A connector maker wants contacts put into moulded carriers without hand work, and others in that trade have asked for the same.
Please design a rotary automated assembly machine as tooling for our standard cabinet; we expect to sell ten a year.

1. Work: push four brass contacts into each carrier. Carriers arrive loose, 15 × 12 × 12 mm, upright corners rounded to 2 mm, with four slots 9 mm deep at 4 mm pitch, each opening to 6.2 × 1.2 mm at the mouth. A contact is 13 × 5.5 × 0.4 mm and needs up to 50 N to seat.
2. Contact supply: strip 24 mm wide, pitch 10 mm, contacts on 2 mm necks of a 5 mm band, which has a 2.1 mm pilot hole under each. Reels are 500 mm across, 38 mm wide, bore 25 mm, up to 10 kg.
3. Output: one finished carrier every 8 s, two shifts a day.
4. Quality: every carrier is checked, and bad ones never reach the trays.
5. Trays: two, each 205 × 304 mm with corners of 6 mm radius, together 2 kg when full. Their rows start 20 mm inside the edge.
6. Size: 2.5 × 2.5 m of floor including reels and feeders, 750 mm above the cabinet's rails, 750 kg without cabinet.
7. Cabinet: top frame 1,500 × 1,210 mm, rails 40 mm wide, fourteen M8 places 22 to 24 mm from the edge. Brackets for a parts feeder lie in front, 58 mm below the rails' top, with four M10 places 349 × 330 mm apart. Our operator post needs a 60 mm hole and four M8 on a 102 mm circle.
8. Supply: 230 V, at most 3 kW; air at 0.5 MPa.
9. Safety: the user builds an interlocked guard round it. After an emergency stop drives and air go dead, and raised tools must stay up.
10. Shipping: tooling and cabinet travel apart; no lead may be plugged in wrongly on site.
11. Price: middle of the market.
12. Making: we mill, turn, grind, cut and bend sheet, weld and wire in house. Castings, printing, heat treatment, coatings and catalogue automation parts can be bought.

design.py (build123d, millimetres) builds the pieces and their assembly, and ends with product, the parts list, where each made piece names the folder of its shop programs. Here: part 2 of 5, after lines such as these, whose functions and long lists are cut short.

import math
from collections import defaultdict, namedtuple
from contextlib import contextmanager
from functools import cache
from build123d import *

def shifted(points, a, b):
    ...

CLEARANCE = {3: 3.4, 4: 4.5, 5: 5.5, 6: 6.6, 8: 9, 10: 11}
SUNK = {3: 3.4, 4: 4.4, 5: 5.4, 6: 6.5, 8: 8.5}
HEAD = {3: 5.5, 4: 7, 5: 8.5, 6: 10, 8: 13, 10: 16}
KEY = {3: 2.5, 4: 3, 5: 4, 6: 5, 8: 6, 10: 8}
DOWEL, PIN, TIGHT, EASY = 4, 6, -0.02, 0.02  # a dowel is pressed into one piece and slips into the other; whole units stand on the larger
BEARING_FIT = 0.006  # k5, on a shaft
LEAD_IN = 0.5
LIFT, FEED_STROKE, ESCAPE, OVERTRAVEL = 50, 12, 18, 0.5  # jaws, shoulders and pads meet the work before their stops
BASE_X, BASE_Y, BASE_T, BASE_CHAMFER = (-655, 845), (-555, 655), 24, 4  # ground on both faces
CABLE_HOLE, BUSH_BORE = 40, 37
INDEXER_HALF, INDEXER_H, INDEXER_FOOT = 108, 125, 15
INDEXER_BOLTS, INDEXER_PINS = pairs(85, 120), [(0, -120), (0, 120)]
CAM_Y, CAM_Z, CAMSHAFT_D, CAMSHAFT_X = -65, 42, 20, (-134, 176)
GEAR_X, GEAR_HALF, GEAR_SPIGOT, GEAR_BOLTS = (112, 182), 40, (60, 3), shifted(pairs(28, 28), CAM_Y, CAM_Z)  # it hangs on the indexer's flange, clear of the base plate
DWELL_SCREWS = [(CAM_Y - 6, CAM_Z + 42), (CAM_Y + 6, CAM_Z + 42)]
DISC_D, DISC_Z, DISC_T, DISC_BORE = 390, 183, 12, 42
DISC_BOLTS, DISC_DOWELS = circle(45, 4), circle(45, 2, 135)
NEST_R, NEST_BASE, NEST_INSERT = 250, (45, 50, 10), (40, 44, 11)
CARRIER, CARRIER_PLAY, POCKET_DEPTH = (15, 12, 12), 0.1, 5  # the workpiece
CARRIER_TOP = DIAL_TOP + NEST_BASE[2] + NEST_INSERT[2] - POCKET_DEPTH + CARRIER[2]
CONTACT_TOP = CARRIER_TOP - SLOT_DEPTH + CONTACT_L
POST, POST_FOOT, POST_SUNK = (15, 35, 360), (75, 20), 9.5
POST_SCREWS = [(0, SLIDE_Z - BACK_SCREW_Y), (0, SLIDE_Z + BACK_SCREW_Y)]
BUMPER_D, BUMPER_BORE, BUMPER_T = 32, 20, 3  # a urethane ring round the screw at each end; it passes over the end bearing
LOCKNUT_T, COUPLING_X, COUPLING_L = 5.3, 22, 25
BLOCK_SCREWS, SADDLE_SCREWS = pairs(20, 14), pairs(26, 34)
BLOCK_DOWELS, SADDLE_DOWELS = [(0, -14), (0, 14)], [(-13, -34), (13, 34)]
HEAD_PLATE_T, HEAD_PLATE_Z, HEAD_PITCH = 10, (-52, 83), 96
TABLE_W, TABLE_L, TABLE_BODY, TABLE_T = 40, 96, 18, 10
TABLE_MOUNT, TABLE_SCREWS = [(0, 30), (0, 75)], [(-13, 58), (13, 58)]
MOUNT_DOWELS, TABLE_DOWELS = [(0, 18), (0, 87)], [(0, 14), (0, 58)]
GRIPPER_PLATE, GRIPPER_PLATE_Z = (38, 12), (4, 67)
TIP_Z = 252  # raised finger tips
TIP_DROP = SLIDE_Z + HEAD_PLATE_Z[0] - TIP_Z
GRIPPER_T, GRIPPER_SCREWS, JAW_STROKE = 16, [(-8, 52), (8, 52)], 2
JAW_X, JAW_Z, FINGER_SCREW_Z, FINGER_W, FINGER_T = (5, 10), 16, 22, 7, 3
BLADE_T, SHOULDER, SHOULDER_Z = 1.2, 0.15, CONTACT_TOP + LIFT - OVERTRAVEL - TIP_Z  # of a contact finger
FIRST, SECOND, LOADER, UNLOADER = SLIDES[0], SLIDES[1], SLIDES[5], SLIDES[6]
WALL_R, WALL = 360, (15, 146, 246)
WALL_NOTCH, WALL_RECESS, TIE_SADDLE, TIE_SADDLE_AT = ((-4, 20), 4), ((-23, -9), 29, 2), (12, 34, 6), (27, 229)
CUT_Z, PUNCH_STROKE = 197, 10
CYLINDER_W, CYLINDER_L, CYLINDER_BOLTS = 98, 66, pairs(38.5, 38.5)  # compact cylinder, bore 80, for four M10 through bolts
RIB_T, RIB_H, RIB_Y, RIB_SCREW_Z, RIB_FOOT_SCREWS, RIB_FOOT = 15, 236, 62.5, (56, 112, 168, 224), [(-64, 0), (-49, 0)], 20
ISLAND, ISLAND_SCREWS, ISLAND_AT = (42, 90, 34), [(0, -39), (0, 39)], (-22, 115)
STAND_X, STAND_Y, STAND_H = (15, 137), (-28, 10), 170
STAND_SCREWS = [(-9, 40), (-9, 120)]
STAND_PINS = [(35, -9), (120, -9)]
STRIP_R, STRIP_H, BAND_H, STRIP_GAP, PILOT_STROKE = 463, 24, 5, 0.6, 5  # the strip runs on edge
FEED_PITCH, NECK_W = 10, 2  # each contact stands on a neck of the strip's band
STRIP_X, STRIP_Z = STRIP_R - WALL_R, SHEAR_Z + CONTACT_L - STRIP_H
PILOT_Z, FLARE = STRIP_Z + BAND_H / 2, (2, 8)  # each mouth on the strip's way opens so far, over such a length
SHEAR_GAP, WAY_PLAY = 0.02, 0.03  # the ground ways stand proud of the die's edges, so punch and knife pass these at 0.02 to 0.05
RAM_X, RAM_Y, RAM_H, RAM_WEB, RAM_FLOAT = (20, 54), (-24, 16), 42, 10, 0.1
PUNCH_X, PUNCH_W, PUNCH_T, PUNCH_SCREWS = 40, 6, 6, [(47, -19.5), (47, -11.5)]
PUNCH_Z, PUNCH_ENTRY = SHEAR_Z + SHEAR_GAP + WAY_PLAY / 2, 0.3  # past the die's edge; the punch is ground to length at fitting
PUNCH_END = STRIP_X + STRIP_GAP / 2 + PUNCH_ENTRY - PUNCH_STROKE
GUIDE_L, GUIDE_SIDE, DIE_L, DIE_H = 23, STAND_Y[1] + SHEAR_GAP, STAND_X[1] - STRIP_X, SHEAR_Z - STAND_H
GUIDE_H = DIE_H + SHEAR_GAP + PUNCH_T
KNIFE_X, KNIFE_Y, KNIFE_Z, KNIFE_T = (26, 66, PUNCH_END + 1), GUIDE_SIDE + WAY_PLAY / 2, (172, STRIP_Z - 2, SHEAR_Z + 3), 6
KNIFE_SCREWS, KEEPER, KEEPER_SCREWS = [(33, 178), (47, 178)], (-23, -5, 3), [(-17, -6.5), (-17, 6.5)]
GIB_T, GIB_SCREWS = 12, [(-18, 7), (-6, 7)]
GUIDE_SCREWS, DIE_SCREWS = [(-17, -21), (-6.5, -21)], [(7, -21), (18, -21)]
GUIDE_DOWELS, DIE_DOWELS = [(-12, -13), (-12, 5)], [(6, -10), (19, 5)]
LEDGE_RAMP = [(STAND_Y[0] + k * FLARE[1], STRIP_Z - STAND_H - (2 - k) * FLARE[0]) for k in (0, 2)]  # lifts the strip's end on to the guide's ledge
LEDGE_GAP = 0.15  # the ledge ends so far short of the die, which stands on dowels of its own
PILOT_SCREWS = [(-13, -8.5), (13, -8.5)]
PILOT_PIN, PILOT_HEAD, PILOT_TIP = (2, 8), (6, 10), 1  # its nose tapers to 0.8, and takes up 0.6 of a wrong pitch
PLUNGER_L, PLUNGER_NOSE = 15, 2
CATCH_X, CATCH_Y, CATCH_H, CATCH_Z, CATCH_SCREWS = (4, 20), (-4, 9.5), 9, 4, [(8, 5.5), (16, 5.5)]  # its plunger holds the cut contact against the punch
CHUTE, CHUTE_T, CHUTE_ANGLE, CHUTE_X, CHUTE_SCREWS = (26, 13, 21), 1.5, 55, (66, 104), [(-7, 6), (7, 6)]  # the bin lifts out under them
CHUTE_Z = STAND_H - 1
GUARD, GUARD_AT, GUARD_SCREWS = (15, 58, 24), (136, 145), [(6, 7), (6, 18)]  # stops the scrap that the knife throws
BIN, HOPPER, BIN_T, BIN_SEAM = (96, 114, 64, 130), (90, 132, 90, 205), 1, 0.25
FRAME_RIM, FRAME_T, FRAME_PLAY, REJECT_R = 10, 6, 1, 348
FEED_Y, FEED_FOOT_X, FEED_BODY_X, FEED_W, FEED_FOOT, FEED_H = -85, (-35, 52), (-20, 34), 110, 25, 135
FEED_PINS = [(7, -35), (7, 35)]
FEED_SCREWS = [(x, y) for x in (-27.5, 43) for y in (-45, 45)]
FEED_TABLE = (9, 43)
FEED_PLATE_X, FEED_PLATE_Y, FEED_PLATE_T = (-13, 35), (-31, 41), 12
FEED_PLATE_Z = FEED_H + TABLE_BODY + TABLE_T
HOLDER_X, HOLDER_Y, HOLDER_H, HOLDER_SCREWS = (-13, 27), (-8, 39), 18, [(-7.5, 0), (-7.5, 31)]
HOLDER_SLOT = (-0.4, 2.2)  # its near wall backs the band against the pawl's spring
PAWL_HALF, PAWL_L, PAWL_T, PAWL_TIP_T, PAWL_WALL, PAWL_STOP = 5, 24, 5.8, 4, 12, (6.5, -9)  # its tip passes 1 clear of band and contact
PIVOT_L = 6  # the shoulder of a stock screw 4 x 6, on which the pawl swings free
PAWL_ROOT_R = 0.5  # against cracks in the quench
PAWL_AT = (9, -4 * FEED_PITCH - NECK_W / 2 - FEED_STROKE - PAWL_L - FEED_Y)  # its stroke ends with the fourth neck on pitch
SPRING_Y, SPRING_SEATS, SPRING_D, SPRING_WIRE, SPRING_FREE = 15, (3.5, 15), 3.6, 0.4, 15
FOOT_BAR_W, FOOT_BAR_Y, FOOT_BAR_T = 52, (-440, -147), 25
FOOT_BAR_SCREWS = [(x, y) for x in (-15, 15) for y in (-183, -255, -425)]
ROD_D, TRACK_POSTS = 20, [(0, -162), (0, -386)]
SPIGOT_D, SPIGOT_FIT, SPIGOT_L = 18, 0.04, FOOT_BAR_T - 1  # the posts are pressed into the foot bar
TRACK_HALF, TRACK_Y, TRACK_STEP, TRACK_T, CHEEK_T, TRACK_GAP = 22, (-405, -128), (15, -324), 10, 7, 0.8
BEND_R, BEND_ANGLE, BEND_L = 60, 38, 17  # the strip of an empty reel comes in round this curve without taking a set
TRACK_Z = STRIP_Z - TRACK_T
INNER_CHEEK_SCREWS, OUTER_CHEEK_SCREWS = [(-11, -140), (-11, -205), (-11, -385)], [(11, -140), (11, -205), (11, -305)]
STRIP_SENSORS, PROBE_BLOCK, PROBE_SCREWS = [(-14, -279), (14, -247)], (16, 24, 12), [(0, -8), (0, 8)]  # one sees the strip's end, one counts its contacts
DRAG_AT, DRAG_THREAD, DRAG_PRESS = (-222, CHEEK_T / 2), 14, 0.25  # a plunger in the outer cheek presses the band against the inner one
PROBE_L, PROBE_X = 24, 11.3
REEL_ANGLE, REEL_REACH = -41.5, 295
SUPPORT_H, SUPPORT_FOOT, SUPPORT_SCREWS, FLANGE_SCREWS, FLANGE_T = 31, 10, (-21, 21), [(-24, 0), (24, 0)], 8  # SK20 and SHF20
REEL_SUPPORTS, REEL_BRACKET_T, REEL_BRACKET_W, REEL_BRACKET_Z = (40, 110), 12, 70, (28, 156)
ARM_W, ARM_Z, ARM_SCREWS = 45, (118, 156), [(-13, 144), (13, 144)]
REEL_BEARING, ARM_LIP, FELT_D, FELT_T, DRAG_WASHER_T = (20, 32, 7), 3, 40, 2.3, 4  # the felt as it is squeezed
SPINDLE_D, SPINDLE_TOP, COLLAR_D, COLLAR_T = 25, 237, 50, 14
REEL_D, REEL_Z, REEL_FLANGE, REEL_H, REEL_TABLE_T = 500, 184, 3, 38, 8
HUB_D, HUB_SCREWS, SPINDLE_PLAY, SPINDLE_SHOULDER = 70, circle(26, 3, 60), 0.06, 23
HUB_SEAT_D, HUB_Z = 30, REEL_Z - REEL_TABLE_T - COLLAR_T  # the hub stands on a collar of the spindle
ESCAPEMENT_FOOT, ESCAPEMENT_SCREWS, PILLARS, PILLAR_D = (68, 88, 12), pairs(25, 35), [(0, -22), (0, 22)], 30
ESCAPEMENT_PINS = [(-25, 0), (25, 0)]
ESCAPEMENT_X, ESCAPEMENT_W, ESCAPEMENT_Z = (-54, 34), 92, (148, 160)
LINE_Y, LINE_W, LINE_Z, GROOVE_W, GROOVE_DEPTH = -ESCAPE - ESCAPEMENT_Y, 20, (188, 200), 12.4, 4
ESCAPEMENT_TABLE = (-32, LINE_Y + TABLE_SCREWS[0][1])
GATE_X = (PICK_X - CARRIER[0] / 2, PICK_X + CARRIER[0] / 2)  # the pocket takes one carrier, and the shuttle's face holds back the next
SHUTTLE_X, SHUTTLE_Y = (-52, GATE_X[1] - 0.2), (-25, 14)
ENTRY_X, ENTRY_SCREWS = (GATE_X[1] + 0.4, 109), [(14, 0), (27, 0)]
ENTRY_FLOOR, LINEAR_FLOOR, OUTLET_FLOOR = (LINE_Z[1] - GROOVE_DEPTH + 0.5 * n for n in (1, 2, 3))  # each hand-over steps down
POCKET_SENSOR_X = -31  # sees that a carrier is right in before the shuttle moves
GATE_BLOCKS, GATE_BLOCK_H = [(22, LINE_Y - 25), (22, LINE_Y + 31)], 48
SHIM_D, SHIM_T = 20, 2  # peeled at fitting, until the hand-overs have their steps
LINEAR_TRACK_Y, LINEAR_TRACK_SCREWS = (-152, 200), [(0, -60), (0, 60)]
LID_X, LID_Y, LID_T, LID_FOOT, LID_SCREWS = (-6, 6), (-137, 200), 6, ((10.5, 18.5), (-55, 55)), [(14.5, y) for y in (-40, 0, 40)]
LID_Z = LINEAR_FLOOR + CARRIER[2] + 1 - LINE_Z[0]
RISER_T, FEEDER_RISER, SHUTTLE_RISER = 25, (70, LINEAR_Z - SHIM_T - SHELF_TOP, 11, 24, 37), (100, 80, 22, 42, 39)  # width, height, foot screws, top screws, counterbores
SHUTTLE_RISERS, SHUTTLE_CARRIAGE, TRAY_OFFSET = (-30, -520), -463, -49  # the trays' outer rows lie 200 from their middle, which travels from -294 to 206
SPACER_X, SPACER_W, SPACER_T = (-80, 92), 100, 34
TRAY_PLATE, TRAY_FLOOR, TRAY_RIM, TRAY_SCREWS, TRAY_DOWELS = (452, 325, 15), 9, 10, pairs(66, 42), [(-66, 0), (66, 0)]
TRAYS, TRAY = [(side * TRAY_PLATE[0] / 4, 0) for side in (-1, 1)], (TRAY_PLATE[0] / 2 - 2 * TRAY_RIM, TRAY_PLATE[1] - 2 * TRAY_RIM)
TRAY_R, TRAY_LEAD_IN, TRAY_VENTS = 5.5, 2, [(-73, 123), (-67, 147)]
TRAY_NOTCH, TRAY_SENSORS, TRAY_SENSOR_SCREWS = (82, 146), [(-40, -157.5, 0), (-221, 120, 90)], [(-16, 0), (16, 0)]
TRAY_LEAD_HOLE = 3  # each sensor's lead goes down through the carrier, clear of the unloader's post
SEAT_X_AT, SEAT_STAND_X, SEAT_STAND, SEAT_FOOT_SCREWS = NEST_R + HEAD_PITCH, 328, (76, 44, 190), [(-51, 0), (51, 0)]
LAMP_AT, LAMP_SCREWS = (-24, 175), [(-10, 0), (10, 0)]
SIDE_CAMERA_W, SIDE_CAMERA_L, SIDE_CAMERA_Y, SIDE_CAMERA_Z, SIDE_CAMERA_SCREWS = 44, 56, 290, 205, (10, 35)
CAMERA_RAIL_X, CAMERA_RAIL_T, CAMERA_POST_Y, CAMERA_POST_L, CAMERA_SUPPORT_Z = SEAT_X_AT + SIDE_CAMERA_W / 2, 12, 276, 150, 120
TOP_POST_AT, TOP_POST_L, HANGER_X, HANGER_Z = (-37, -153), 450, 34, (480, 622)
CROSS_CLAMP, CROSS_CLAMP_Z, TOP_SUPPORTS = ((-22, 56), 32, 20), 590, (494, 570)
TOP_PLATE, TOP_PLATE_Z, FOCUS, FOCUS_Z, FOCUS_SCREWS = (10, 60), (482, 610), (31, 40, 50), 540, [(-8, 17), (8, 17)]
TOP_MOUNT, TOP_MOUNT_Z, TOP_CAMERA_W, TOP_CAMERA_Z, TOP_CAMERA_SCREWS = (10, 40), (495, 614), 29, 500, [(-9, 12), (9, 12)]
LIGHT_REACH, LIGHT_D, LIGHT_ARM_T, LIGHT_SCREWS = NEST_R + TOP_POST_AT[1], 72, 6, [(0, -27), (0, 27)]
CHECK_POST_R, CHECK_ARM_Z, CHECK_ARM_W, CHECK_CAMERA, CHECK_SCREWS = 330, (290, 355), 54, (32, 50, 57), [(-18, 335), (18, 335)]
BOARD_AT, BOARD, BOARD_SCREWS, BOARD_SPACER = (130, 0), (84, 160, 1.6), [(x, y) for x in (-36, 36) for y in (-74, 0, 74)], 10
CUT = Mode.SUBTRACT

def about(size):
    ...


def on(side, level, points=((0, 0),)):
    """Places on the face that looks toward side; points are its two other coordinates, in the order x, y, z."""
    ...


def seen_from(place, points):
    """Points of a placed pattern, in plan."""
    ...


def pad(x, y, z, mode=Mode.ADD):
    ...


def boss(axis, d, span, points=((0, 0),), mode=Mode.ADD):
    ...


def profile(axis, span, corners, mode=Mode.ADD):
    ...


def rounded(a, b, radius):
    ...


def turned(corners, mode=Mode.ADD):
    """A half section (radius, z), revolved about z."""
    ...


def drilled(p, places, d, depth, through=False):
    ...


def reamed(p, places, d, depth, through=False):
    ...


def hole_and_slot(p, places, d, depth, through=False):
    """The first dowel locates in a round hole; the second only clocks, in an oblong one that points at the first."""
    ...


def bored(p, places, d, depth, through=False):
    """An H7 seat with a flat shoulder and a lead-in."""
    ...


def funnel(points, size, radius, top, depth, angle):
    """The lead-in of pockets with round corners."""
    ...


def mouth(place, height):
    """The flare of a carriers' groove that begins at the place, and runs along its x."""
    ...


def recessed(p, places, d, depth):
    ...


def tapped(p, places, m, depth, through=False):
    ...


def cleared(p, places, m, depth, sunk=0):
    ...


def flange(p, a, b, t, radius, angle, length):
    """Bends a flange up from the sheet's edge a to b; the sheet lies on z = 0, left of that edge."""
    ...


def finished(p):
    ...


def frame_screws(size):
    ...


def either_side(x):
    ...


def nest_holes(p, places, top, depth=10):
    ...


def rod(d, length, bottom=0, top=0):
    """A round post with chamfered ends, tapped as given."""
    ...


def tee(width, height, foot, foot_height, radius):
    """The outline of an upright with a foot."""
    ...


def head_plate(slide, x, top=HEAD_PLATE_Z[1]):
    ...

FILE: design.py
@cache
def make_unloader_head_plate():
    return head_plate(UNLOADER, about(HEAD_PITCH + TABLE_W))


@cache
def make_gripper_plate():
    width, t = GRIPPER_PLATE
    with BuildPart() as p:
        profile("y", (-t, 0), rounded(about(width), GRIPPER_PLATE_Z, 2))
        cleared(p, on("-y", -t, TABLE_SCREWS), 4, t, SUNK[4])
        hole_and_slot(p, on("+y", 0, TABLE_DOWELS), DOWEL + EASY, 6)
        tapped(p, on("-y", -t, shifted(GRIPPER_SCREWS, 0, -TIP_DROP)), 3, t, True)
    return finished(p)


def finger(p, tip):
    """Its knee lies under the jaw, so that one screw holds it; tip is the outline below, with the jaw open."""
    back = JAW_X[1] + FINGER_T
    profile("y", about(FINGER_W), [(back, 27), (JAW_X[1], 27), (JAW_X[1], JAW_Z, 1.6), *tip, (back, 13)])
    cleared(p, on("+x", back, [(0, FINGER_SCREW_Z)]), 3, FINGER_T)


@cache
def make_contact_finger():
    """Its blade passes between the contacts that are in; the ground shoulder pushes the contact home."""
    face, tip = JAW_STROKE + SHOULDER, CARRIER_TOP + 0.5 + LIFT - TIP_Z
    with BuildPart() as p:
        finger(p, [(JAW_STROKE, JAW_Z), (JAW_STROKE, tip), (face + BLADE_T, tip), (face + BLADE_T, 12, 1.6)])
        pad((JAW_STROKE, face), about(FINGER_W), (tip, SHOULDER_Z), CUT)
    return finished(p)


@cache
def make_carrier_finger():
    face = CARRIER[0] / 2 + JAW_STROKE - OVERTRAVEL
    with BuildPart() as p:
        finger(p, [(6, JAW_Z), (6, 14), (face, 11, 2), (face, 0), (face + 2, 0)])
    return finished(p)


def press_pad(bottom):
    face = GRIPPER_T / 2
    with BuildPart() as p:
        profile("x", about(44), [(-22, bottom), (face, bottom), (face, 60), (face - 6, 60), (face - 6, bottom + 14), (-22, bottom + 14)])
        cleared(p, on("-y", face - 6, GRIPPER_SCREWS), 3, 6)
    return finished(p)


@cache
def make_seating_pad():
    return press_pad(CARRIER_TOP + LIFT - OVERTRAVEL - TIP_Z)


@cache
def make_setting_pad():
    """Sets the first contact, and with it the carrier, on the dial; it waits over the fixed disc."""
    return press_pad(CONTACT_TOP + LIFT - OVERTRAVEL - TIP_Z)


# ---------------------------------------------------------------- Cutters

@cache
def make_cutter_wall():
    (t, width, height), (notch, low), (recess, length, depth) = WALL, WALL_NOTCH, WALL_RECESS
    with BuildPart() as p:
        pad((0, t), about(width), (0, height))
        profile("x", (0, t), rounded(notch, (height - low, height + 10), 3.5), CUT)  # room for the fingers
        profile("x", (t - depth, t), rounded(recess, (height - length, height + 10), 3.5), CUT)
        tapped(p, on("+x", t, [TIE_SADDLE_AT]), 4, 9)
        drilled(p, on("+x", t, [(0, CUT_Z)]), 28, t, True)
        tapped(p, on("+x", t, shifted(CYLINDER_BOLTS, 0, CUT_Z)), 10, t, True)
        cleared(p, on("+x", t, [(y, z) for y in (-RIB_Y, RIB_Y) for z in RIB_SCREW_Z]), 6, t, SUNK[6])
        cleared(p, on("-x", 0, STAND_SCREWS), 8, t, SUNK[8])
    return finished(p)


@cache
def make_cutter_rib():
    with BuildPart() as p:
        profile("y", about(RIB_T), [(-72, 0), (0, 0), (0, RIB_H), (-20, RIB_H), (-38, 165), (-38, RIB_FOOT, 4.5), (-72, RIB_FOOT)])
        cleared(p, on("+z", RIB_FOOT, RIB_FOOT_SCREWS), 6, RIB_FOOT)
        tapped(p, on("+x", 0, [(0, z) for z in RIB_SCREW_Z]), 6, 14)
        tapped(p, on("+y", RIB_T / 2, shifted(ISLAND_SCREWS, *ISLAND_AT)), 4, RIB_T, True)
    return finished(p)


@cache
def make_die_stand():
    with BuildPart() as p:
        pad(STAND_X, STAND_Y, (0, STAND_H))
        tapped(p, on("-x", STAND_X[0], STAND_SCREWS), 8, 17)
        tapped(p, on("+z", STAND_H, shifted(GUIDE_SCREWS + DIE_SCREWS, STRIP_X, 0)), 4, 12)
        reamed(p, on("+z", STAND_H, shifted(GUIDE_DOWELS + DIE_DOWELS, STRIP_X, 0)), DOWEL + TIGHT, 8)
        hole_and_slot(p, on("-z", 0, STAND_PINS), PIN + EASY, 11)
        tapped(p, on("+y", STAND_Y[1], [(at + x, CHUTE_Z - y) for at in CHUTE_X for x, y in CHUTE_SCREWS] + [(GUARD_AT[0] - x, GUARD_AT[1] + y) for x, y in GUARD_SCREWS]), 3, 6)
    return finished(p)


@cache
def make_ram():
    """It floats on a shoulder screw, so that the ways guide punch and knife; these each butt against a shoulder."""
    bottom, ledge = STAND_H + 0.1, PUNCH_Z  # the die stand keeps it from turning
    length = RAM_X[1] - RAM_X[0]
    with BuildPart() as p:
        profile("x", RAM_X, rounded(RAM_Y, (bottom, bottom + RAM_H), 2))
        pad((PUNCH_X, RAM_X[1]), RAM_Y, (ledge, bottom + RAM_H), CUT)
        pad((KNIFE_X[0], RAM_X[1]), (KNIFE_Y, RAM_Y[1]), (bottom, bottom + RAM_H), CUT)
        cleared(p, on("+x", RAM_X[1], [(0, CUT_Z)]), 8, length, length - RAM_WEB + RAM_FLOAT)
        tapped(p, on("+z", ledge, PUNCH_SCREWS), 4, 12)
        tapped(p, on("+y", KNIFE_Y, KNIFE_SCREWS), 4, 12)
    return finished(p)


@cache
def make_punch():
    half, t, left, right = PUNCH_W / 2, PUNCH_T - WAY_PLAY, RAM_Y[0], STAND_Y[1] - 0.5
    with BuildPart() as p:
        profile("z", (0, t), [(PUNCH_X, left), (RAM_X[1], left), (RAM_X[1], -half, 3.5), (PUNCH_END, -half), (PUNCH_END, half), (RAM_X[1], half, 3.5), (RAM_X[1], right), (PUNCH_X, right)])
        cleared(p, on("+z", t, PUNCH_SCREWS), 4, t)
    return finished(p)


@cache
def make_scrap_knife():
    """Chops one pitch off the empty band, against the die's side."""
    (root, knee, end), (low, edge, top), t = KNIFE_X, KNIFE_Z, KNIFE_T - WAY_PLAY
    with BuildPart() as p:
        profile("y", (0, t), [(root, low), (RAM_X[1], low), (knee, edge, 8), (end, edge), (end, top), (root, top)])
        cleared(p, on("+y", t, KNIFE_SCREWS), 4, t)
    return finished(p)


@cache
def make_knife_gib():
    """Its heel backs the knife against the shear's side thrust, right up to the strip."""
    x = (-GUIDE_L, -STRIP_GAP / 2)
    with BuildPart() as p:
        pad(x, (0, GIB_T), (0, KNIFE_Z[2] - STAND_H))
        pad(x, (0, KNIFE_T), (KNIFE_Z[1] - 0.5 - STAND_H, KNIFE_Z[2] - STAND_H), CUT)  # the knife's way
        cleared(p, on("+y", GIB_T, GIB_SCREWS), 4, GIB_T, SUNK[4])
    return finished(p)


@cache
def make_punch_guide():
    """The strip runs on its ledge, the punch in its slot, the knife along its side."""
    half, ledge, start, (wider, length) = STRIP_GAP / 2, STRIP_GAP / 2 - LEDGE_GAP, STAND_Y[0], FLARE
    with BuildPart() as p:
        profile("z", (0, GUIDE_H), [(-GUIDE_L, start), (-half - wider, start), (ledge, start + length * (1 + (half + ledge) / wider)), (ledge, GUIDE_SIDE), (-GUIDE_L, GUIDE_SIDE)])
        profile("x", about(STRIP_GAP), [*LEDGE_RAMP, (GUIDE_SIDE, STRIP_Z - STAND_H), (GUIDE_SIDE, GUIDE_H), (start, GUIDE_H)], CUT)  # the strip's way
        pad((-GUIDE_L, 0), about(PUNCH_W + 0.4), (GUIDE_H - PUNCH_T, GUIDE_H), CUT)  # the punch's way
        cleared(p, on("+z", GUIDE_H, GUIDE_SCREWS), 4, GUIDE_H, SUNK[4])
        tapped(p, on("+z", GUIDE_H, KEEPER_SCREWS), 3, 7)
        tapped(p, on("+y", GUIDE_SIDE, GIB_SCREWS), 4, 10)
        hole_and_slot(p, on("-z", 0, GUIDE_DOWELS), DOWEL + EASY, 6)
        drilled(p, on("+x", -half, [(-FEED_PITCH, PILOT_Z - STAND_H)]), PILOT_PIN[0] + 0.2, PILOT_STROKE)
    return finished(p)


@cache
def make_punch_keeper():
    """Holds the punch down in its way."""
    with BuildPart() as p:
        profile("z", (0, KEEPER[2]), rounded(KEEPER[:2], about(23), 1))
        cleared(p, on("+z", KEEPER[2], KEEPER_SCREWS), 3, KEEPER[2])
    return finished(p)


@cache
def make_die():
    """Its top edge shears the contact off, its side edge the band."""
    pilot, face, (start, side) = [(-FEED_PITCH, PILOT_Z - STAND_H)], STRIP_GAP / 2, STAND_Y
    with BuildPart() as p:
        profile("z", (0, DIE_H), [(face + FLARE[0], start), (DIE_L, start), (DIE_L, side), (face, side), (face, start + FLARE[1])])
        cleared(p, on("+z", DIE_H, DIE_SCREWS), 4, DIE_H)
        tapped(p, on("+z", DIE_H, CATCH_SCREWS), 3, 8.5)
        hole_and_slot(p, on("-z", 0, DIE_DOWELS), DOWEL + EASY, 6)
        recessed(p, on("+x", DIE_L, pilot), PILOT_HEAD[0] + 0.5, DIE_L - 3.5)
        drilled(p, on("-x", face, pilot), PILOT_PIN[0] + 0.1, 4, True)
        tapped(p, on("+x", DIE_L, shifted(PILOT_SCREWS, *pilot[0])), 3, 6.5)
    return finished(p)


@cache
def make_catch_block():
    with BuildPart() as p:
        pad(CATCH_X, CATCH_Y, (0, CATCH_H))
        cleared(p, on("+z", CATCH_H, CATCH_SCREWS), 3, CATCH_H)
        tapped(p, on("+x", CATCH_X[1], [(0, CATCH_Z)]), 4, CATCH_X[1] - CATCH_X[0], True)
    return finished(p)


@cache
def make_scrap_guard():
    leg, height, wall = GUARD
    with BuildPart() as p:
        pad((0, leg), (0, height), (0, CHUTE_T))
        flange(p, (leg, 0), (leg, height), CHUTE_T, CHUTE_T, 90, wall)
        cleared(p, on("+z", CHUTE_T, GUARD_SCREWS), 3, CHUTE_T)
    return finished(p)


@cache
def make_chute():
    width, leg, slope = CHUTE
    with BuildPart() as p:
        pad(about(width), (0, leg), (0, CHUTE_T))
        flange(p, (width / 2, leg), (-width / 2, leg), CHUTE_T, CHUTE_T, CHUTE_ANGLE, slope)
        cleared(p, on("+z", CHUTE_T, CHUTE_SCREWS), 3, CHUTE_T)
    return finished(p)


def bin_wall(size):
    """One side and one end; two of them are welded to the floor."""
    low, high, width, height = size[0] / 2, size[1] / 2, size[2], size[3] - BIN_T - BIN_SEAM
    bend, free = 2 * BIN_T, BIN_T + 0.1
    with BuildPart() as p:
        profile("z", (0, BIN_T), [(free - low, 0), (low - bend, 0), (high - bend, height), (free - high, height)])
        flange(p, (low - bend, 0), (high - bend, height), BIN_T, BIN_T, 90, width - bend)
    return finished(p)


def bin_floor(size):
    with BuildPart() as p:
        with BuildSketch():
            RectangleRounded(size[0], size[2], 1)
        extrude(amount=BIN_T)
    return finished(p)


def bin_frame(size):
    with BuildPart() as p:
        with BuildSketch():
            RectangleRounded(size[0] + 2 * (FRAME_PLAY + FRAME_RIM), size[2] + 2 * (FRAME_PLAY + FRAME_RIM), 2)
            RectangleRounded(size[0] + 2 * FRAME_PLAY, size[2] + 2 * FRAME_PLAY, 1, mode=CUT)
        extrude(amount=FRAME_T)
        cleared(p, on("+z", FRAME_T, frame_screws(size)), 4, FRAME_T)
    return finished(p)


@cache
def make_bin_wall():
    return bin_wall(BIN)


@cache
def make_bin_floor():
    return bin_floor(BIN)


@cache
def make_bin_frame():
    return bin_frame(BIN)


@cache
def make_hopper_wall():
    return bin_wall(HOPPER)


@cache
def make_hopper_floor():
    return bin_floor(HOPPER)


@cache
def make_hopper_frame():
    return bin_frame(HOPPER)


# ---------------------------------------------------------------- Strip feeds and reel stands

def lying(points, origin):
    """A pattern of an air slide that lies on its back and moves toward +y, in plan."""
    return [(origin[0] - x, origin[1] - z) for x, z in points]


@cache
def make_feed_stand():
    (a, d), (b, c) = FEED_FOOT_X, FEED_BODY_X
    with BuildPart() as p:
        profile("y", about(FEED_W), [(a, 0), (d, 0), (d, FEED_FOOT), (c, FEED_FOOT), (c, FEED_H), (b, FEED_H), (b, FEED_FOOT), (a, FEED_FOOT)])
        cleared(p, on("+z", FEED_FOOT, FEED_SCREWS), 6, FEED_FOOT)
        hole_and_slot(p, on("-z", 0, FEED_PINS), PIN + EASY, 11)
        tapped(p, on("+z", FEED_H, lying(TABLE_MOUNT, FEED_TABLE)), 4, 9)
        reamed(p, on("+z", FEED_H, lying(MOUNT_DOWELS, FEED_TABLE)), DOWEL + TIGHT, 8)
    return finished(p)


@cache
def make_feed_plate():
    with BuildPart() as p:
        profile("z", (0, FEED_PLATE_T), rounded(FEED_PLATE_X, FEED_PLATE_Y, 1.5))
        cleared(p, on("+z", FEED_PLATE_T, lying(TABLE_SCREWS, FEED_TABLE)), 4, FEED_PLATE_T, SUNK[4])
        hole_and_slot(p, on("+z", FEED_PLATE_T, lying(TABLE_DOWELS, FEED_TABLE)), DOWEL + EASY, FEED_PLATE_T, True)
        tapped(p, on("+z", FEED_PLATE_T, HOLDER_SCREWS), 4, FEED_PLATE_T, True)
    return finished(p)


@cache
def make_pawl_holder():
    wall, (near, far), (start, end) = PAWL_AT[0] + PAWL_WALL, HOLDER_SLOT, HOLDER_Y
    floor = STRIP_Z - 0.5 - FEED_PLATE_Z - FEED_PLATE_T
    with BuildPart() as p:
        pad(HOLDER_X, HOLDER_Y, (0, HOLDER_H))
        pad((wall, HOLDER_X[1]), HOLDER_Y, (HOLDER_H, HOLDER_H + PIVOT_L + 1))
        profile("z", (floor, HOLDER_H), [(near - FLARE[0], start), (far, start), (far, end), (near, end), (near, start + FLARE[1])], CUT)  # the strip's way
        cleared(p, on("+z", HOLDER_H, HOLDER_SCREWS), 4, HOLDER_H, SUNK[4])
        tapped(p, on("+z", HOLDER_H, [PAWL_AT]), 3, 7)
        reamed(p, on("+z", HOLDER_H, shifted([PAWL_STOP], *PAWL_AT)), 3 + TIGHT, 6)
        recessed(p, on("-x", wall, [(PAWL_AT[1] + SPRING_Y, HOLDER_H + PAWL_T / 2)]), 4, SPRING_SEATS[1] - PAWL_WALL)
    return finished(p)


@cache
def make_pawl():
    tip = -PAWL_AT[0] - 1.5  # reaches through the strip, behind a contact's neck
    with BuildPart() as p:
        profile("z", (0, PAWL_T), [(-PAWL_HALF, -12, 2), (PAWL_HALF, -12, 2), (PAWL_HALF, PAWL_L), (tip, PAWL_L), (tip, PAWL_L - 0.8), (-PAWL_HALF, 13, 4)])
        profile("z", (PAWL_TIP_T, PAWL_T), [(tip, 7), (1 - PAWL_HALF, 7, 4.5), (1 - PAWL_HALF, PAWL_L), (tip, PAWL_L)], CUT)  # passes under the contacts
        drilled(p, on("+z", PAWL_T), 4.2, PAWL_T, True)
        recessed(p, on("+x", PAWL_HALF, [(SPRING_Y, PAWL_T / 2)]), 4, PAWL_HALF - SPRING_SEATS[0])
        fillet(p.edges().filter_by_position(Axis.Z, PAWL_TIP_T, PAWL_TIP_T).sort_by(Axis.X)[-1], PAWL_ROOT_R)
    return finished(p)


@cache
def make_pawl_spring():
    with BuildPart() as p:
        with BuildSketch():
            Circle(SPRING_D / 2)
            Circle(SPRING_D / 2 - SPRING_WIRE, mode=CUT)
        extrude(amount=SPRING_SEATS[1] - SPRING_SEATS[0])
    return finished(p)


@cache
def make_foot_bar():
    with BuildPart() as p:
        pad(about(FOOT_BAR_W), FOOT_BAR_Y, (0, FOOT_BAR_T))
        bored(p, on("+z", FOOT_BAR_T, TRACK_POSTS), SPIGOT_D, FOOT_BAR_T, True)
        cleared(p, on("+z", FOOT_BAR_T, FOOT_BAR_SCREWS), 6, FOOT_BAR_T, SUNK[6])
    return finished(p)


@cache
def make_track_post():
    r, spigot, top = ROD_D / 2, (SPIGOT_D + SPIGOT_FIT) / 2, TRACK_Z - FOOT_BAR_T
    with BuildPart() as p:
        turned([(0, -SPIGOT_L), (spigot - LEAD_IN, -SPIGOT_L), (spigot, LEAD_IN - SPIGOT_L), (spigot, 0), (r, 0), (r, top - LEAD_IN), (r - LEAD_IN, top), (0, top)])
        tapped(p, on("+z", top), 6, 15)
    return finished(p)


def outer_side():
    """The outer edge of the track, from the reel's end."""
    return [(TRACK_STEP[0], TRACK_Y[0]), (*TRACK_STEP, 4.5), (TRACK_HALF, TRACK_STEP[1]), (TRACK_HALF, TRACK_Y[1])]


@cache
def make_track_bed():
    with BuildPart() as p:
        profile("z", (0, TRACK_T), [(-TRACK_HALF, TRACK_Y[0]), *outer_side(), (-TRACK_HALF, TRACK_Y[1])])
        cleared(p, on("+z", TRACK_T, TRACK_POSTS), 6, TRACK_T, SUNK[6])
        tapped(p, on("+z", TRACK_T, INNER_CHEEK_SCREWS + OUTER_CHEEK_SCREWS), 4, TRACK_T, True)
    return finished(p)


def cheek(p, corners, screws, sensor):
    profile("z", (0, CHEEK_T), corners)
    cleared(p, on("+z", CHEEK_T, screws), 4, CHEEK_T)
    tapped(p, on("+z", CHEEK_T, shifted(PROBE_SCREWS, *sensor)), 3, CHEEK_T, True)


@cache
def make_inner_cheek():
    edge, (start, end) = -TRACK_GAP / 2, TRACK_Y
    with BuildPart() as p:
        cheek(p, [(-TRACK_HALF, start), (edge - 3, start), (edge, start + 15), (edge, end), (-TRACK_HALF, end)], INNER_CHEEK_SCREWS, STRIP_SENSORS[0])
    return finished(p)


@cache
def make_outer_cheek():
    edge, (start, end) = TRACK_GAP / 2, TRACK_Y
    curve = [(edge, start + BEND_L, BEND_R), (edge + BEND_L * math.tan(math.radians(BEND_ANGLE)), start)]
    with BuildPart() as p:
        cheek(p, [*outer_side(), (edge, end), *curve], OUTER_CHEEK_SCREWS, STRIP_SENSORS[1])
        recessed(p, on("+x", TRACK_HALF, [DRAG_AT]), CLEARANCE[4], TRACK_HALF - edge - DRAG_THREAD)
        tapped(p, on("-x", edge, [DRAG_AT]), 4, DRAG_THREAD, True)
    return finished(p)


def probe_block(height, sunk=0):
    """Holds an M4 fibre head, 5 under its top."""
    x, y = PROBE_BLOCK[:2]
    with BuildPart() as p:
        with BuildSketch():
            RectangleRounded(x, y, 1.5)
        extrude(amount=height)
        cleared(p, on("+z", height, PROBE_SCREWS), 3, height, sunk)
        tapped(p, on("+x", x / 2, [(0, height - 5)]), 4, x, True)
    return finished(p)


@cache
def make_probe_block():
    return probe_block(PROBE_BLOCK[2])


@cache
def make_reel_bracket():
    x = (SUPPORT_H, SUPPORT_H + REEL_BRACKET_T)
    with BuildPart() as p:
        pad(x, about(REEL_BRACKET_W), REEL_BRACKET_Z)
        tapped(p, on("-x", x[0], [(y, z) for y in SUPPORT_SCREWS for z in REEL_SUPPORTS]), 6, REEL_BRACKET_T, True)
        cleared(p, on("-x", x[0], ARM_SCREWS), 6, REEL_BRACKET_T, SUNK[6])
    return finished(p)

@cache
def make_reel_arm():
    root, half, top = SUPPORT_H + REEL_BRACKET_T - REEL_REACH, ARM_W / 2, ARM_Z[1] - ARM_Z[0]
    with BuildPart() as p:
        profile("z", (0, top), [(root, -half), (half, -half, 15), (half, half, 15), (root, half)])
        bored(p, on("+z", top), REEL_BEARING[1] + TIGHT, top - ARM_LIP)
        drilled(p, on("+z", ARM_LIP), 27, ARM_LIP, True)
        tapped(p, on("-x", root, shifted(ARM_SCREWS, 0, -ARM_Z[0])), 6, 17)
    return finished(p)


def ring(outer, inner, length, edge=0):
    with BuildPart() as p:
        with BuildSketch():
            Circle(outer / 2)
            Circle(inner / 2, mode=CUT)
        extrude(amount=length)
        if edge:
            chamfer(p.edges().filter_by(GeomType.CIRCLE).group_by(SortBy.RADIUS)[-1], edge)
    return finished(p)


@cache
def make_bearing_spacer():
    return ring(REEL_BEARING[1] - 0.4, 27, ARM_Z[1] - ARM_Z[0] - ARM_LIP - 2 * REEL_BEARING[2], 0.3)


@cache
def make_reel_spindle():
    seat, r, end, top = (REEL_BEARING[0] + BEARING_FIT) / 2, (SPINDLE_D - SPINDLE_PLAY) / 2, ARM_Z[0] - FELT_T - ARM_Z[1], SPINDLE_TOP - ARM_Z[1]
    hub = [(HUB_SEAT_D / 2, 2), (HUB_SEAT_D / 2, HUB_Z - ARM_Z[1]), (r, HUB_Z - ARM_Z[1])]
    with BuildPart() as p:
        turned([(0, end), (seat - LEAD_IN, end), (seat, end + LEAD_IN), (seat, 0), (SPINDLE_SHOULDER / 2, 0), (SPINDLE_SHOULDER / 2, 1), *hub, (r, top - 1), (r - 1, top), (0, top)])
        tapped(p, on("-z", end), 6, 15)
    return finished(p)


@cache
def make_drag_washer():
    return ring(FELT_D, CLEARANCE[6], DRAG_WASHER_T)


def collar(d, screws=()):
    outer, inner = d / 2, SPINDLE_D / 2
    with BuildPart() as p:
        turned([(inner + LEAD_IN, 0), (outer - 1, 0), (outer, 1), (outer, COLLAR_T - 1), (outer - 1, COLLAR_T), (inner + LEAD_IN, COLLAR_T), (inner, COLLAR_T - LEAD_IN), (inner, LEAD_IN)])
        tapped(p, on("+x", outer, [(0, COLLAR_T / 2)]), 5, outer - inner + 1, True)
        if screws:
            cleared(p, on("-z", 0, screws), 4, COLLAR_T)
    return finished(p)


@cache
def make_reel_collar():
    return collar(COLLAR_D)


@cache
def make_reel_hub():
    return collar(HUB_D, HUB_SCREWS)


@cache
def make_reel_table():
    with BuildPart() as p:
        with BuildSketch():
            Circle(REEL_D / 2)
            Circle(SPINDLE_D / 2 + 0.25, mode=CUT)
        extrude(amount=REEL_TABLE_T)
        tapped(p, on("+z", REEL_TABLE_T, HUB_SCREWS), 4, REEL_TABLE_T, True)
    return finished(p)


# ---------------------------------------------------------------- Escapement, feeder track and tray shuttle

@cache
def make_escapement_foot():
    x, y, t = ESCAPEMENT_FOOT
    with BuildPart() as p:
        pad(about(x), about(y), (0, t))
        cleared(p, on("+z", t, ESCAPEMENT_SCREWS), 5, t, SUNK[5])
        hole_and_slot(p, on("+z", t, ESCAPEMENT_PINS), PIN + EASY, t, True)
        cleared(p, on("-z", 0, PILLARS), 8, t, SUNK[8])
    return finished(p)


@cache
def make_escapement_pillar():
    return rod(PILLAR_D, ESCAPEMENT_Z[0] - ESCAPEMENT_FOOT[2], bottom=8, top=8)


def gate_blocks():
    return [Pos(x, y, ESCAPEMENT_Z[1]) * Rot(0, 0, turn) for (x, y), turn in zip(GATE_BLOCKS, (-90, 90))]


@cache
def make_escapement_plate():
    t = ESCAPEMENT_Z[1] - ESCAPEMENT_Z[0]
    with BuildPart() as p:
        pad(ESCAPEMENT_X, about(ESCAPEMENT_W), (0, t))
        cleared(p, on("+z", t, PILLARS), 8, t, SUNK[8])
        tapped(p, on("+z", t, lying(TABLE_MOUNT, ESCAPEMENT_TABLE) + shifted(ENTRY_SCREWS, 0, LINE_Y)), 4, t, True)
        reamed(p, on("+z", t, lying(MOUNT_DOWELS, ESCAPEMENT_TABLE)), DOWEL + TIGHT, t, True)
        tapped(p, on("+z", t, [point for place in gate_blocks() for point in seen_from(place, PROBE_SCREWS)]), 3, t, True)
    return finished(p)


@cache
def make_escapement_shuttle():
    t = LINE_Z[1] - LINE_Z[0]
    with BuildPart() as p:
        pad(SHUTTLE_X, SHUTTLE_Y, (0, t))
        profile("z", (t - GROOVE_DEPTH, t), rounded((GATE_X[0], GATE_X[1] + 5), about(GROOVE_W), 1.6), CUT)
        cleared(p, on("+z", t, shifted(lying(TABLE_SCREWS, ESCAPEMENT_TABLE), 0, -LINE_Y)), 4, t, SUNK[4])
        tapped(p, on("+z", t, shifted(PROBE_SCREWS, POCKET_SENSOR_X, 0)), 3, 6)
    return finished(p)


@cache
def make_entry_rail():
    under, floor, top = (z - ESCAPEMENT_Z[1] for z in (LINE_Z[0], ENTRY_FLOOR, LINE_Z[1]))
    with BuildPart() as p:  # its nose carries the parts across from the linear track
        profile("y", about(LINE_W), [(ENTRY_X[0], 0), (ESCAPEMENT_X[1], 0), (ESCAPEMENT_X[1], under, 5.5), (ENTRY_X[1], under), (ENTRY_X[1], top), (ENTRY_X[0], top)])
        pad(ENTRY_X, about(GROOVE_W), (floor, top), CUT)
        mouth(Pos(ENTRY_X[1], 0, floor) * Rot(0, 0, 180), top - floor)
        cleared(p, on("+z", floor, ENTRY_SCREWS), 4, floor, SUNK[4])
    return finished(p)


@cache
def make_gate_block():
    return probe_block(GATE_BLOCK_H, 14)


@cache
def make_linear_track():
    floor, t = LINEAR_FLOOR - LINE_Z[0], LINE_Z[1] - LINE_Z[0]
    with BuildPart() as p:
        pad(about(LINE_W), LINEAR_TRACK_Y, (0, t))
        pad(about(GROOVE_W), LINEAR_TRACK_Y, (floor, t), CUT)
        mouth(Pos(0, LINEAR_TRACK_Y[0], floor) * Rot(0, 0, 90), t - floor)
        cleared(p, on("+z", floor, LINEAR_TRACK_SCREWS), 4, floor, SUNK[4])
    return finished(p)


@cache
def make_track_cover():
    """Keeps the carriers from climbing on each other."""
    (left, right), (start, end), ((inner, outer), (near, far)), top = LID_X, LID_Y, LID_FOOT, LID_Z + LID_T
    with BuildPart() as p:
        profile("z", (0, top), [(left, start), (right, start), (right, near, 4.5), (outer, near), (outer, far), (right, far, 4.5), (right, end), (left, end)])
        pad((left, inner), LID_Y, (0, LID_Z), CUT)
        cleared(p, on("+z", top, LID_SCREWS), 4, top)
        drilled(p, on("+z", top, [(0, y) for y in (-110, 110)]), 3, LID_T, True)  # sight holes
    return finished(p)


def riser(size):
    width, height, foot, top, sunk = size
    with BuildPart() as p:
        pad(about(width), about(RISER_T), (0, height))
        cleared(p, on("+z", height, either_side(foot)), 6, height, sunk)
        tapped(p, on("+z", height, either_side(top)), 6, 16)
    return finished(p)


@cache
def make_feeder_riser():
    return riser(FEEDER_RISER)


@cache
def make_shuttle_riser():
    return riser(SHUTTLE_RISER)


@cache
def make_tray_spacer():
    with BuildPart() as p:
        pad(SPACER_X, about(SPACER_W), (0, SPACER_T))
        cleared(p, on("+z", SPACER_T, shifted(SADDLE_SCREWS, -TRAY_OFFSET, 0)), 4, SPACER_T, SPACER_T - 9)
        hole_and_slot(p, on("-z", 0, shifted(SADDLE_DOWELS, -TRAY_OFFSET, 0)), DOWEL + EASY, 6)
        tapped(p, on("+z", SPACER_T, TRAY_SCREWS), 5, 11)
        reamed(p, on("+z", SPACER_T, TRAY_DOWELS), DOWEL + TIGHT, 8)
    return finished(p)


def tray_sensors():
    return [Pos(x, y, TRAY_FLOOR) * Rot(0, 0, turn) for x, y, turn in TRAY_SENSORS]


@cache
def make_tray_carrier():
    length, width, t = TRAY_PLATE
    with BuildPart() as p:
        with BuildSketch():
            RectangleRounded(length, width, 3)
            with GridLocations(sum(TRAY_NOTCH), width, 2, 2):
                RectangleRounded(TRAY_NOTCH[1] - TRAY_NOTCH[0], 3.2 * TRAY_RIM, TRAY_R, mode=CUT)  # finger notches
            fillet(vertices().filter_by(lambda v: abs(v.X) < TRAY_NOTCH[1] + 1 and abs(v.Y) > width / 2 - 1), 1)
        extrude(amount=t)
        with BuildSketch(Plane.XY.offset(t)):
            with Locations(*TRAYS):
                RectangleRounded(*TRAY, TRAY_R)  # a pocket for each tray
            with Locations(*[Pos(x, y) * Rot(0, 0, turn) for x, y, turn in TRAY_SENSORS]):
                Rectangle(44, 3 * TRAY_RIM)
        extrude(amount=TRAY_FLOOR - t, mode=CUT)
        cleared(p, on("+z", TRAY_FLOOR, TRAY_SCREWS), 5, TRAY_FLOOR, SUNK[5])
        hole_and_slot(p, on("+z", TRAY_FLOOR, TRAY_DOWELS), DOWEL + EASY, TRAY_FLOOR, True)
        tapped(p, on("+z", TRAY_FLOOR, [point for place in tray_sensors() for point in seen_from(place, TRAY_SENSOR_SCREWS)]), 3, 6)
        drilled(p, on("+z", TRAY_FLOOR, [point for middle in TRAYS for point in shifted(TRAY_VENTS, *middle)]), 3, TRAY_FLOOR, True)
        drilled(p, on("+z", TRAY_FLOOR, [(x, y) for x, y, turn in TRAY_SENSORS]), TRAY_LEAD_HOLE, TRAY_FLOOR, True)
        funnel(TRAYS, TRAY, TRAY_R, t, TRAY_LEAD_IN, 45)
    return finished(p)


# ---------------------------------------------------------------- Camera stands

@cache
def make_seat_stand():
    width, t, height = SEAT_STAND
    with BuildPart() as p:
        profile("y", about(t), tee(width, height, 116, POST_FOOT[1], 7.5))
        cleared(p, on("+z", POST_FOOT[1], SEAT_FOOT_SCREWS), 6, POST_FOOT[1])
        nest_holes(p, [Pos(SEAT_X_AT - SEAT_STAND_X, 0)], height, 11)
        tapped(p, on("-y", -t / 2, shifted(LAMP_SCREWS, *LAMP_AT)), 4, 10)
    return finished(p)


@cache
def make_camera_post():
    return rod(ROD_D, CAMERA_POST_L)


@cache
def make_camera_rail():
    end, low, high, foot = SIDE_CAMERA_Y + 45, SIDE_CAMERA_Z - 20, SIDE_CAMERA_Z + 20, CAMERA_SUPPORT_Z - 15
    half = [(CAMERA_POST_Y - 31, low, 6), (CAMERA_POST_Y - 31, foot, 2), (CAMERA_POST_Y + 31, foot, 2), (CAMERA_POST_Y + 31, low, 6), (end, low, 2), (end, high, 2)]
    with BuildPart() as p:
        profile("x", (0, CAMERA_RAIL_T), half + [(-corner[0], *corner[1:]) for corner in half[::-1]])
        tapped(p, on("+x", CAMERA_RAIL_T, [(side * CAMERA_POST_Y + y, CAMERA_SUPPORT_Z) for side in (-1, 1) for y in SUPPORT_SCREWS]), 6, CAMERA_RAIL_T, True)
        cleared(p, on("+x", CAMERA_RAIL_T, [(side * (SIDE_CAMERA_Y + y), SIDE_CAMERA_Z) for side in (-1, 1) for y in SIDE_CAMERA_SCREWS]), 4, CAMERA_RAIL_T, SUNK[4])
    return finished(p)


@cache
def make_top_post():
    return rod(ROD_D, TOP_POST_L)


@cache
def make_camera_hanger():
    return rod(ROD_D, HANGER_Z[1] - HANGER_Z[0], bottom=6)


@cache
def make_cross_clamp():
    x, width, t = CROSS_CLAMP
    with BuildPart() as p:
        profile("z", (0, t), rounded(x, about(width), 3))
        bored(p, on("+z", t, [(0, 0), (HANGER_X, 0)]), ROD_D + 0.15, t, True)
        tapped(p, on("-x", x[0], [(0, t / 2)]), 6, -x[0] - ROD_D / 2 + 1, True)
        tapped(p, on("+x", x[1], [(0, t / 2)]), 6, x[1] - HANGER_X - ROD_D / 2 + 1, True)
    return finished(p)


@cache
def make_focus_plate():
    t, width = TOP_PLATE
    with BuildPart() as p:
        profile("x", (0, t), rounded(about(width), TOP_PLATE_Z, 2))
        tapped(p, on("-x", 0, [(y, z) for y in SUPPORT_SCREWS for z in TOP_SUPPORTS]), 6, t, True)
        cleared(p, on("-x", 0, shifted(FOCUS_SCREWS, 0, FOCUS_Z)), 4, t, SUNK[4])
    return finished(p)


@cache
def make_camera_mount():
    t, width = TOP_MOUNT
    with BuildPart() as p:
        profile("x", (0, t), rounded(about(width), TOP_MOUNT_Z, 2))
        cleared(p, on("+x", t, shifted(FOCUS_SCREWS, 0, FOCUS_Z)), 4, t, SUNK[4])
        cleared(p, on("-x", 0, shifted(TOP_CAMERA_SCREWS, 0, TOP_CAMERA_Z)), 3, t, SUNK[3])
    return finished(p)


@cache
def make_light_arm():
    with BuildPart() as p:
        with BuildSketch():
            with Locations((LIGHT_REACH / 2 - 7, 0)):
                RectangleRounded(LIGHT_REACH + 14, 36, 3)
            with Locations((LIGHT_REACH, 0)):
                Circle(LIGHT_D / 2)
                Circle(18, mode=CUT)
        extrude(amount=LIGHT_ARM_T)
        cleared(p, on("+z", LIGHT_ARM_T), 6, LIGHT_ARM_T)
        cleared(p, on("+z", LIGHT_ARM_T, shifted(LIGHT_SCREWS, LIGHT_REACH, 0)), 4, LIGHT_ARM_T)
    return finished(p)


def check_arm_x():
    return (NEST_R + CHECK_CAMERA[0] / 2 - CHECK_POST_R, -POST[1] / 2)


@cache
def make_check_arm():
    (inner, outer), (low, high) = check_arm_x(), CHECK_ARM_Z
    with BuildPart() as p:
        profile("y", about(CHECK_ARM_W), [(inner, low), (outer, low), (outer, high), (outer - 14, high), (outer - 14, high - 8), (inner, high - 8)])
        tapped(p, on("+x", outer, POST_SCREWS), 6, 14)
        tapped(p, on("-x", inner, CHECK_SCREWS), 4, 10)
    return finished(p)


@cache
def make_junction_board():
    with BuildPart() as p:
        with BuildSketch():
            Rectangle(*BOARD[:2])
            with Locations(*BOARD_SCREWS):
                Circle(1.6, mode=CUT)
        extrude(amount=BOARD[2])
    return finished(p)


# ---------------------------------------------------------------- Standard parts

@cache
def make_screw(m, length):
    r, head = m / 2, HEAD[m] / 2
    with BuildPart() as p:
        turned([(0, -length), (r - 0.1 * m, -length), (r, 0.1 * m - length), (r, 0), (head, 0), (head, 0.9 * m), (0.9 * head, m), (0, m)])
        with BuildSketch(Plane.XY.offset(m)):
            RegularPolygon(KEY[m] / 2, 6, major_radius=False)
        extrude(amount=-0.55 * m, mode=CUT)
    return finished(p)


@cache
def make_button_screw(length):
    with BuildPart() as p:
        turned([(0, -length), (1.5, -length), (1.5, 0), (2.85, 0), (2.85, 0.4), (1.4, 1.65), (0, 1.65)])
        with BuildSketch(Plane.XY.offset(1.65)):
            RegularPolygon(1, 6, major_radius=False)
        extrude(amount=-1, mode=CUT)
    return finished(p)


@cache
def make_countersunk_screw(m, length):
    head = 1.12 * m
    with BuildPart() as p:
        turned([(0, -length), (m / 2, -length), (m / 2, m / 2 - head), (head, 0), (0, 0)])
        with BuildSketch():
            RegularPolygon(m / 3, 6, major_radius=False)
        extrude(amount=-0.4 * m, mode=CUT)
    return finished(p)


@cache
def make_set_screw(m, length):
    with BuildPart() as p:
        turned([(0, -length), (m / 2 - 0.6, -length), (m / 2, 0.6 - length), (m / 2, 0), (0, 0)])
        with BuildSketch():
            RegularPolygon(m / 4, 6, major_radius=False)
        extrude(amount=-0.6 * m, mode=CUT)
    return finished(p)


@cache
def make_dowel(d, length):
    edge = d / 10
    with BuildPart() as p:
        turned([(0, 0), (d / 2 - edge, 0), (d / 2, edge), (d / 2, length - edge), (d / 2 - edge, length), (0, length)])
    return finished(p)


def race(size):
    return size[0] + 0.32 * (size[1] - size[0])


@cache
def make_inner_ring(size):
    return ring(race(size), size[0], size[2])


@cache
def make_outer_ring(size):
    return ring(size[1], race(size) + 0.5, size[2], 0.3)


@cache
def make_nut(m, flats, height):
    r, edge = flats / 2, flats / 16
    with BuildPart() as p:
        with BuildSketch():
            RegularPolygon(r, 6, major_radius=False)
        extrude(amount=height)
        turned([(m / 2, 0), (r - 0.1, 0), (1.17 * r, edge), (1.17 * r, height - edge), (r - 0.1, height), (m / 2, height)], Mode.INTERSECT)
    return finished(p)


@cache
def make_locknut():
    with BuildPart() as p:
        turned([(4, 0), (6, 0), (8, 1), (8, LOCKNUT_T), (4, LOCKNUT_T)])
        with PolarLocations(8, 4):
            Box(3, 3, 2 * LOCKNUT_T, mode=CUT)  # for the socket's pegs
    return finished(p)


@cache
def make_bumper():
    return ring(BUMPER_D, BUMPER_BORE, BUMPER_T)


@cache
def make_felt_washer():
    return ring(FELT_D, 27, FELT_T)


@cache
def make_shoulder_screw(m, thread, d, length, head, height):
    with BuildPart() as p:
        turned([(0, -thread), (m / 2, -thread), (m / 2, 0), (d / 2, 0), (d / 2, length), (head / 2, length), (head / 2, length + height), (0, length + height)])
        with BuildSketch(Plane.XY.offset(length + height)):
            RegularPolygon(d / 4, 6, major_radius=False)
        extrude(amount=-0.7 * height, mode=CUT)
    return finished(p)


@cache
def make_probe():
    """An M4 fibre head, with its nose down."""
    with BuildPart() as p:
        turned([(0, -PROBE_L), (0.6, -PROBE_L), (1.25, 1 - PROBE_L), (2, 1 - PROBE_L), (2, 0), (1.2, 0), (1.2, 4), (0, 4)])
    return finished(p)


@cache
def make_plunger():
    """M4, with its flat nose on z = 0."""
    top = PLUNGER_NOSE + PLUNGER_L
    with BuildPart() as p:
        turned([(0, 0), (0.7, 0), (1, 0.3), (1, PLUNGER_NOSE), (2, PLUNGER_NOSE), (2, top), (0, top)])
        with BuildSketch(Plane.XY.offset(top)):
            RegularPolygon(1, 6, major_radius=False)
        extrude(amount=-2, mode=CUT)
    return finished(p)


@cache
def make_pilot():
    """With its tip on z = 0; it screws on to the cylinder's rod."""
    (d, length), (head, height) = PILOT_PIN, PILOT_HEAD
    with BuildPart() as p:
        turned([(0, 0), (0.4, 0), (d / 2, 2), (d / 2, length), (head / 2, length), (head / 2, length + height), (0, length + height)])
        boss("z", 4, (length + 3, length + height), mode=CUT)
        for side in (-1, 1):
            pad(about(head), sorted((2.5 * side, head * side)), (length, length + 3), CUT)  # spanner flats
    return finished(p)


@cache
def make_shim():
    return ring(SHIM_D, CLEARANCE[6], SHIM_T)


@cache
def make_cable_bush():
    bore, outer = BUSH_BORE / 2, CABLE_HOLE / 2 - 0.1
    with BuildPart() as p:
        turned([(bore, -2, 1.5), (outer + 3, -2), (outer + 3, 0), (outer, 0), (outer, BASE_T), (bore, BASE_T, 1)])
    return finished(p)


@cache
def make_tie_saddle():
    width, length, t = TIE_SADDLE
    with BuildPart() as p:
        profile("z", (0, t), rounded(about(width), about(length), 2))
        pad(about(width), (8, 13), (0, 2), CUT)  # the tie's way
        cleared(p, on("+z", t), 4, t)
    return finished(p)


@cache
def make_board_spacer():
    with BuildPart() as p:
        with BuildSketch():
            RegularPolygon(2.75, 6, major_radius=False)
        extrude(amount=BOARD_SPACER)
        boss("z", 3, (-5, 0))
        tapped(p, on("+z", BOARD_SPACER), 3, 6)
    return finished(p)


@cache
def make_shaft_support():
    """SK20, with its base toward +x."""
    with BuildPart() as p:
        profile("z", about(20), [(-20, -15), (21, -15), (21, -30), (SUPPORT_H, -30), (SUPPORT_H, 30), (21, 30), (21, 15), (-20, 15)])
        boss("z", ROD_D, about(20), mode=CUT)
        pad((-20, 0), about(1.5), about(20), CUT)
        cleared(p, on("-x", SUPPORT_H - SUPPORT_FOOT, [(y, 0) for y in SUPPORT_SCREWS]), 6, SUPPORT_FOOT)
        cleared(p, on("+y", 15, [(-15, 0)]), 5, 15, SUNK[5])
        tapped(p, on("-y", -15, [(-15, 0)]), 5, 14.25, True)
    return finished(p)


@cache
def make_flange_support():
    """SHF20."""
    with BuildPart() as p:
        with BuildSketch():
            SlotOverall(60, 20)
        extrude(amount=FLANGE_T)
        boss("z", 34, (0, 20))
        pad(about(24), (0, 22), (0, 20))
        boss("z", ROD_D, (0, 20), mode=CUT)
        pad(about(1.5), (0, 22), (0, 20), CUT)
        cleared(p, on("+z", FLANGE_T, FLANGE_SCREWS), 6, FLANGE_T)
        cleared(p, on("+x", 12, [(17, 14)]), 5, 12)
        tapped(p, on("-x", -12, [(17, 14)]), 5, 11.25, True)
    return finished(p)


# ---------------------------------------------------------------- Indexer

CAM_AXIS = [(CAM_Y, CAM_Z)]
CAM_BEARING, TURRET_BEARING, TURRET_BEARING_Z = (20, 47, 15), (100, 150, 20), 103
CAM_BEARING_X = (-INDEXER_HALF + 8, INDEXER_HALF - 8 - CAM_BEARING[2])


@cache
def make_indexer_housing():
    half, inner = INDEXER_HALF, INDEXER_HALF - 10
    with BuildPart() as p:
        profile("z", (0, INDEXER_H), rounded((-half, half), (-half, half), 10))
        profile("z", (0, INDEXER_FOOT), rounded((-half, half), (-132, 132), 10))
        pad((inner, GEAR_X[0]), (CAM_Y - GEAR_HALF, CAM_Y + GEAR_HALF), (CAM_Z - GEAR_HALF, CAM_Z + GEAR_HALF))  # the gear motor's flange
        profile("z", (10, TURRET_BEARING_Z - 2), rounded((-inner, inner), (-inner, inner), 6), CUT)
        for x, span in zip(CAM_BEARING_X, ((-inner, 25 - half), (half - 25, inner))):
            boss("x", 60, span, CAM_AXIS)
            boss("x", CAM_BEARING[1], (x, x + CAM_BEARING[2]), CAM_AXIS, CUT)
        boss("x", 30, (-half, GEAR_X[0]), CAM_AXIS, CUT)
        boss("z", TURRET_BEARING[1], (TURRET_BEARING_Z, TURRET_BEARING_Z + TURRET_BEARING[2]), mode=CUT)
        boss("z", 130, (TURRET_BEARING_Z - 2, INDEXER_H), mode=CUT)
        boss("z", 60, (10, DISC_Z))  # the fixed column
        boss("z", 108, (DISC_Z - 16, DISC_Z))
        boss("z", DISC_BORE, (0, DISC_Z), mode=CUT)
        bored(p, on("+x", GEAR_X[0], CAM_AXIS), GEAR_SPIGOT[0], GEAR_SPIGOT[1] + 0.5)
        tapped(p, on("+x", GEAR_X[0], GEAR_BOLTS), 6, 11.5)
        cleared(p, on("+z", INDEXER_FOOT, INDEXER_BOLTS), 8, INDEXER_FOOT)
        hole_and_slot(p, on("+z", INDEXER_FOOT, INDEXER_PINS), PIN + EASY, INDEXER_FOOT, True)
        tapped(p, on("+z", DISC_Z, DISC_BOLTS), 6, 13)
        hole_and_slot(p, on("+z", DISC_Z, DISC_DOWELS), PIN + EASY, 10)
        tapped(p, on("-x", -half, DWELL_SCREWS), 3, 7)
    return finished(p)
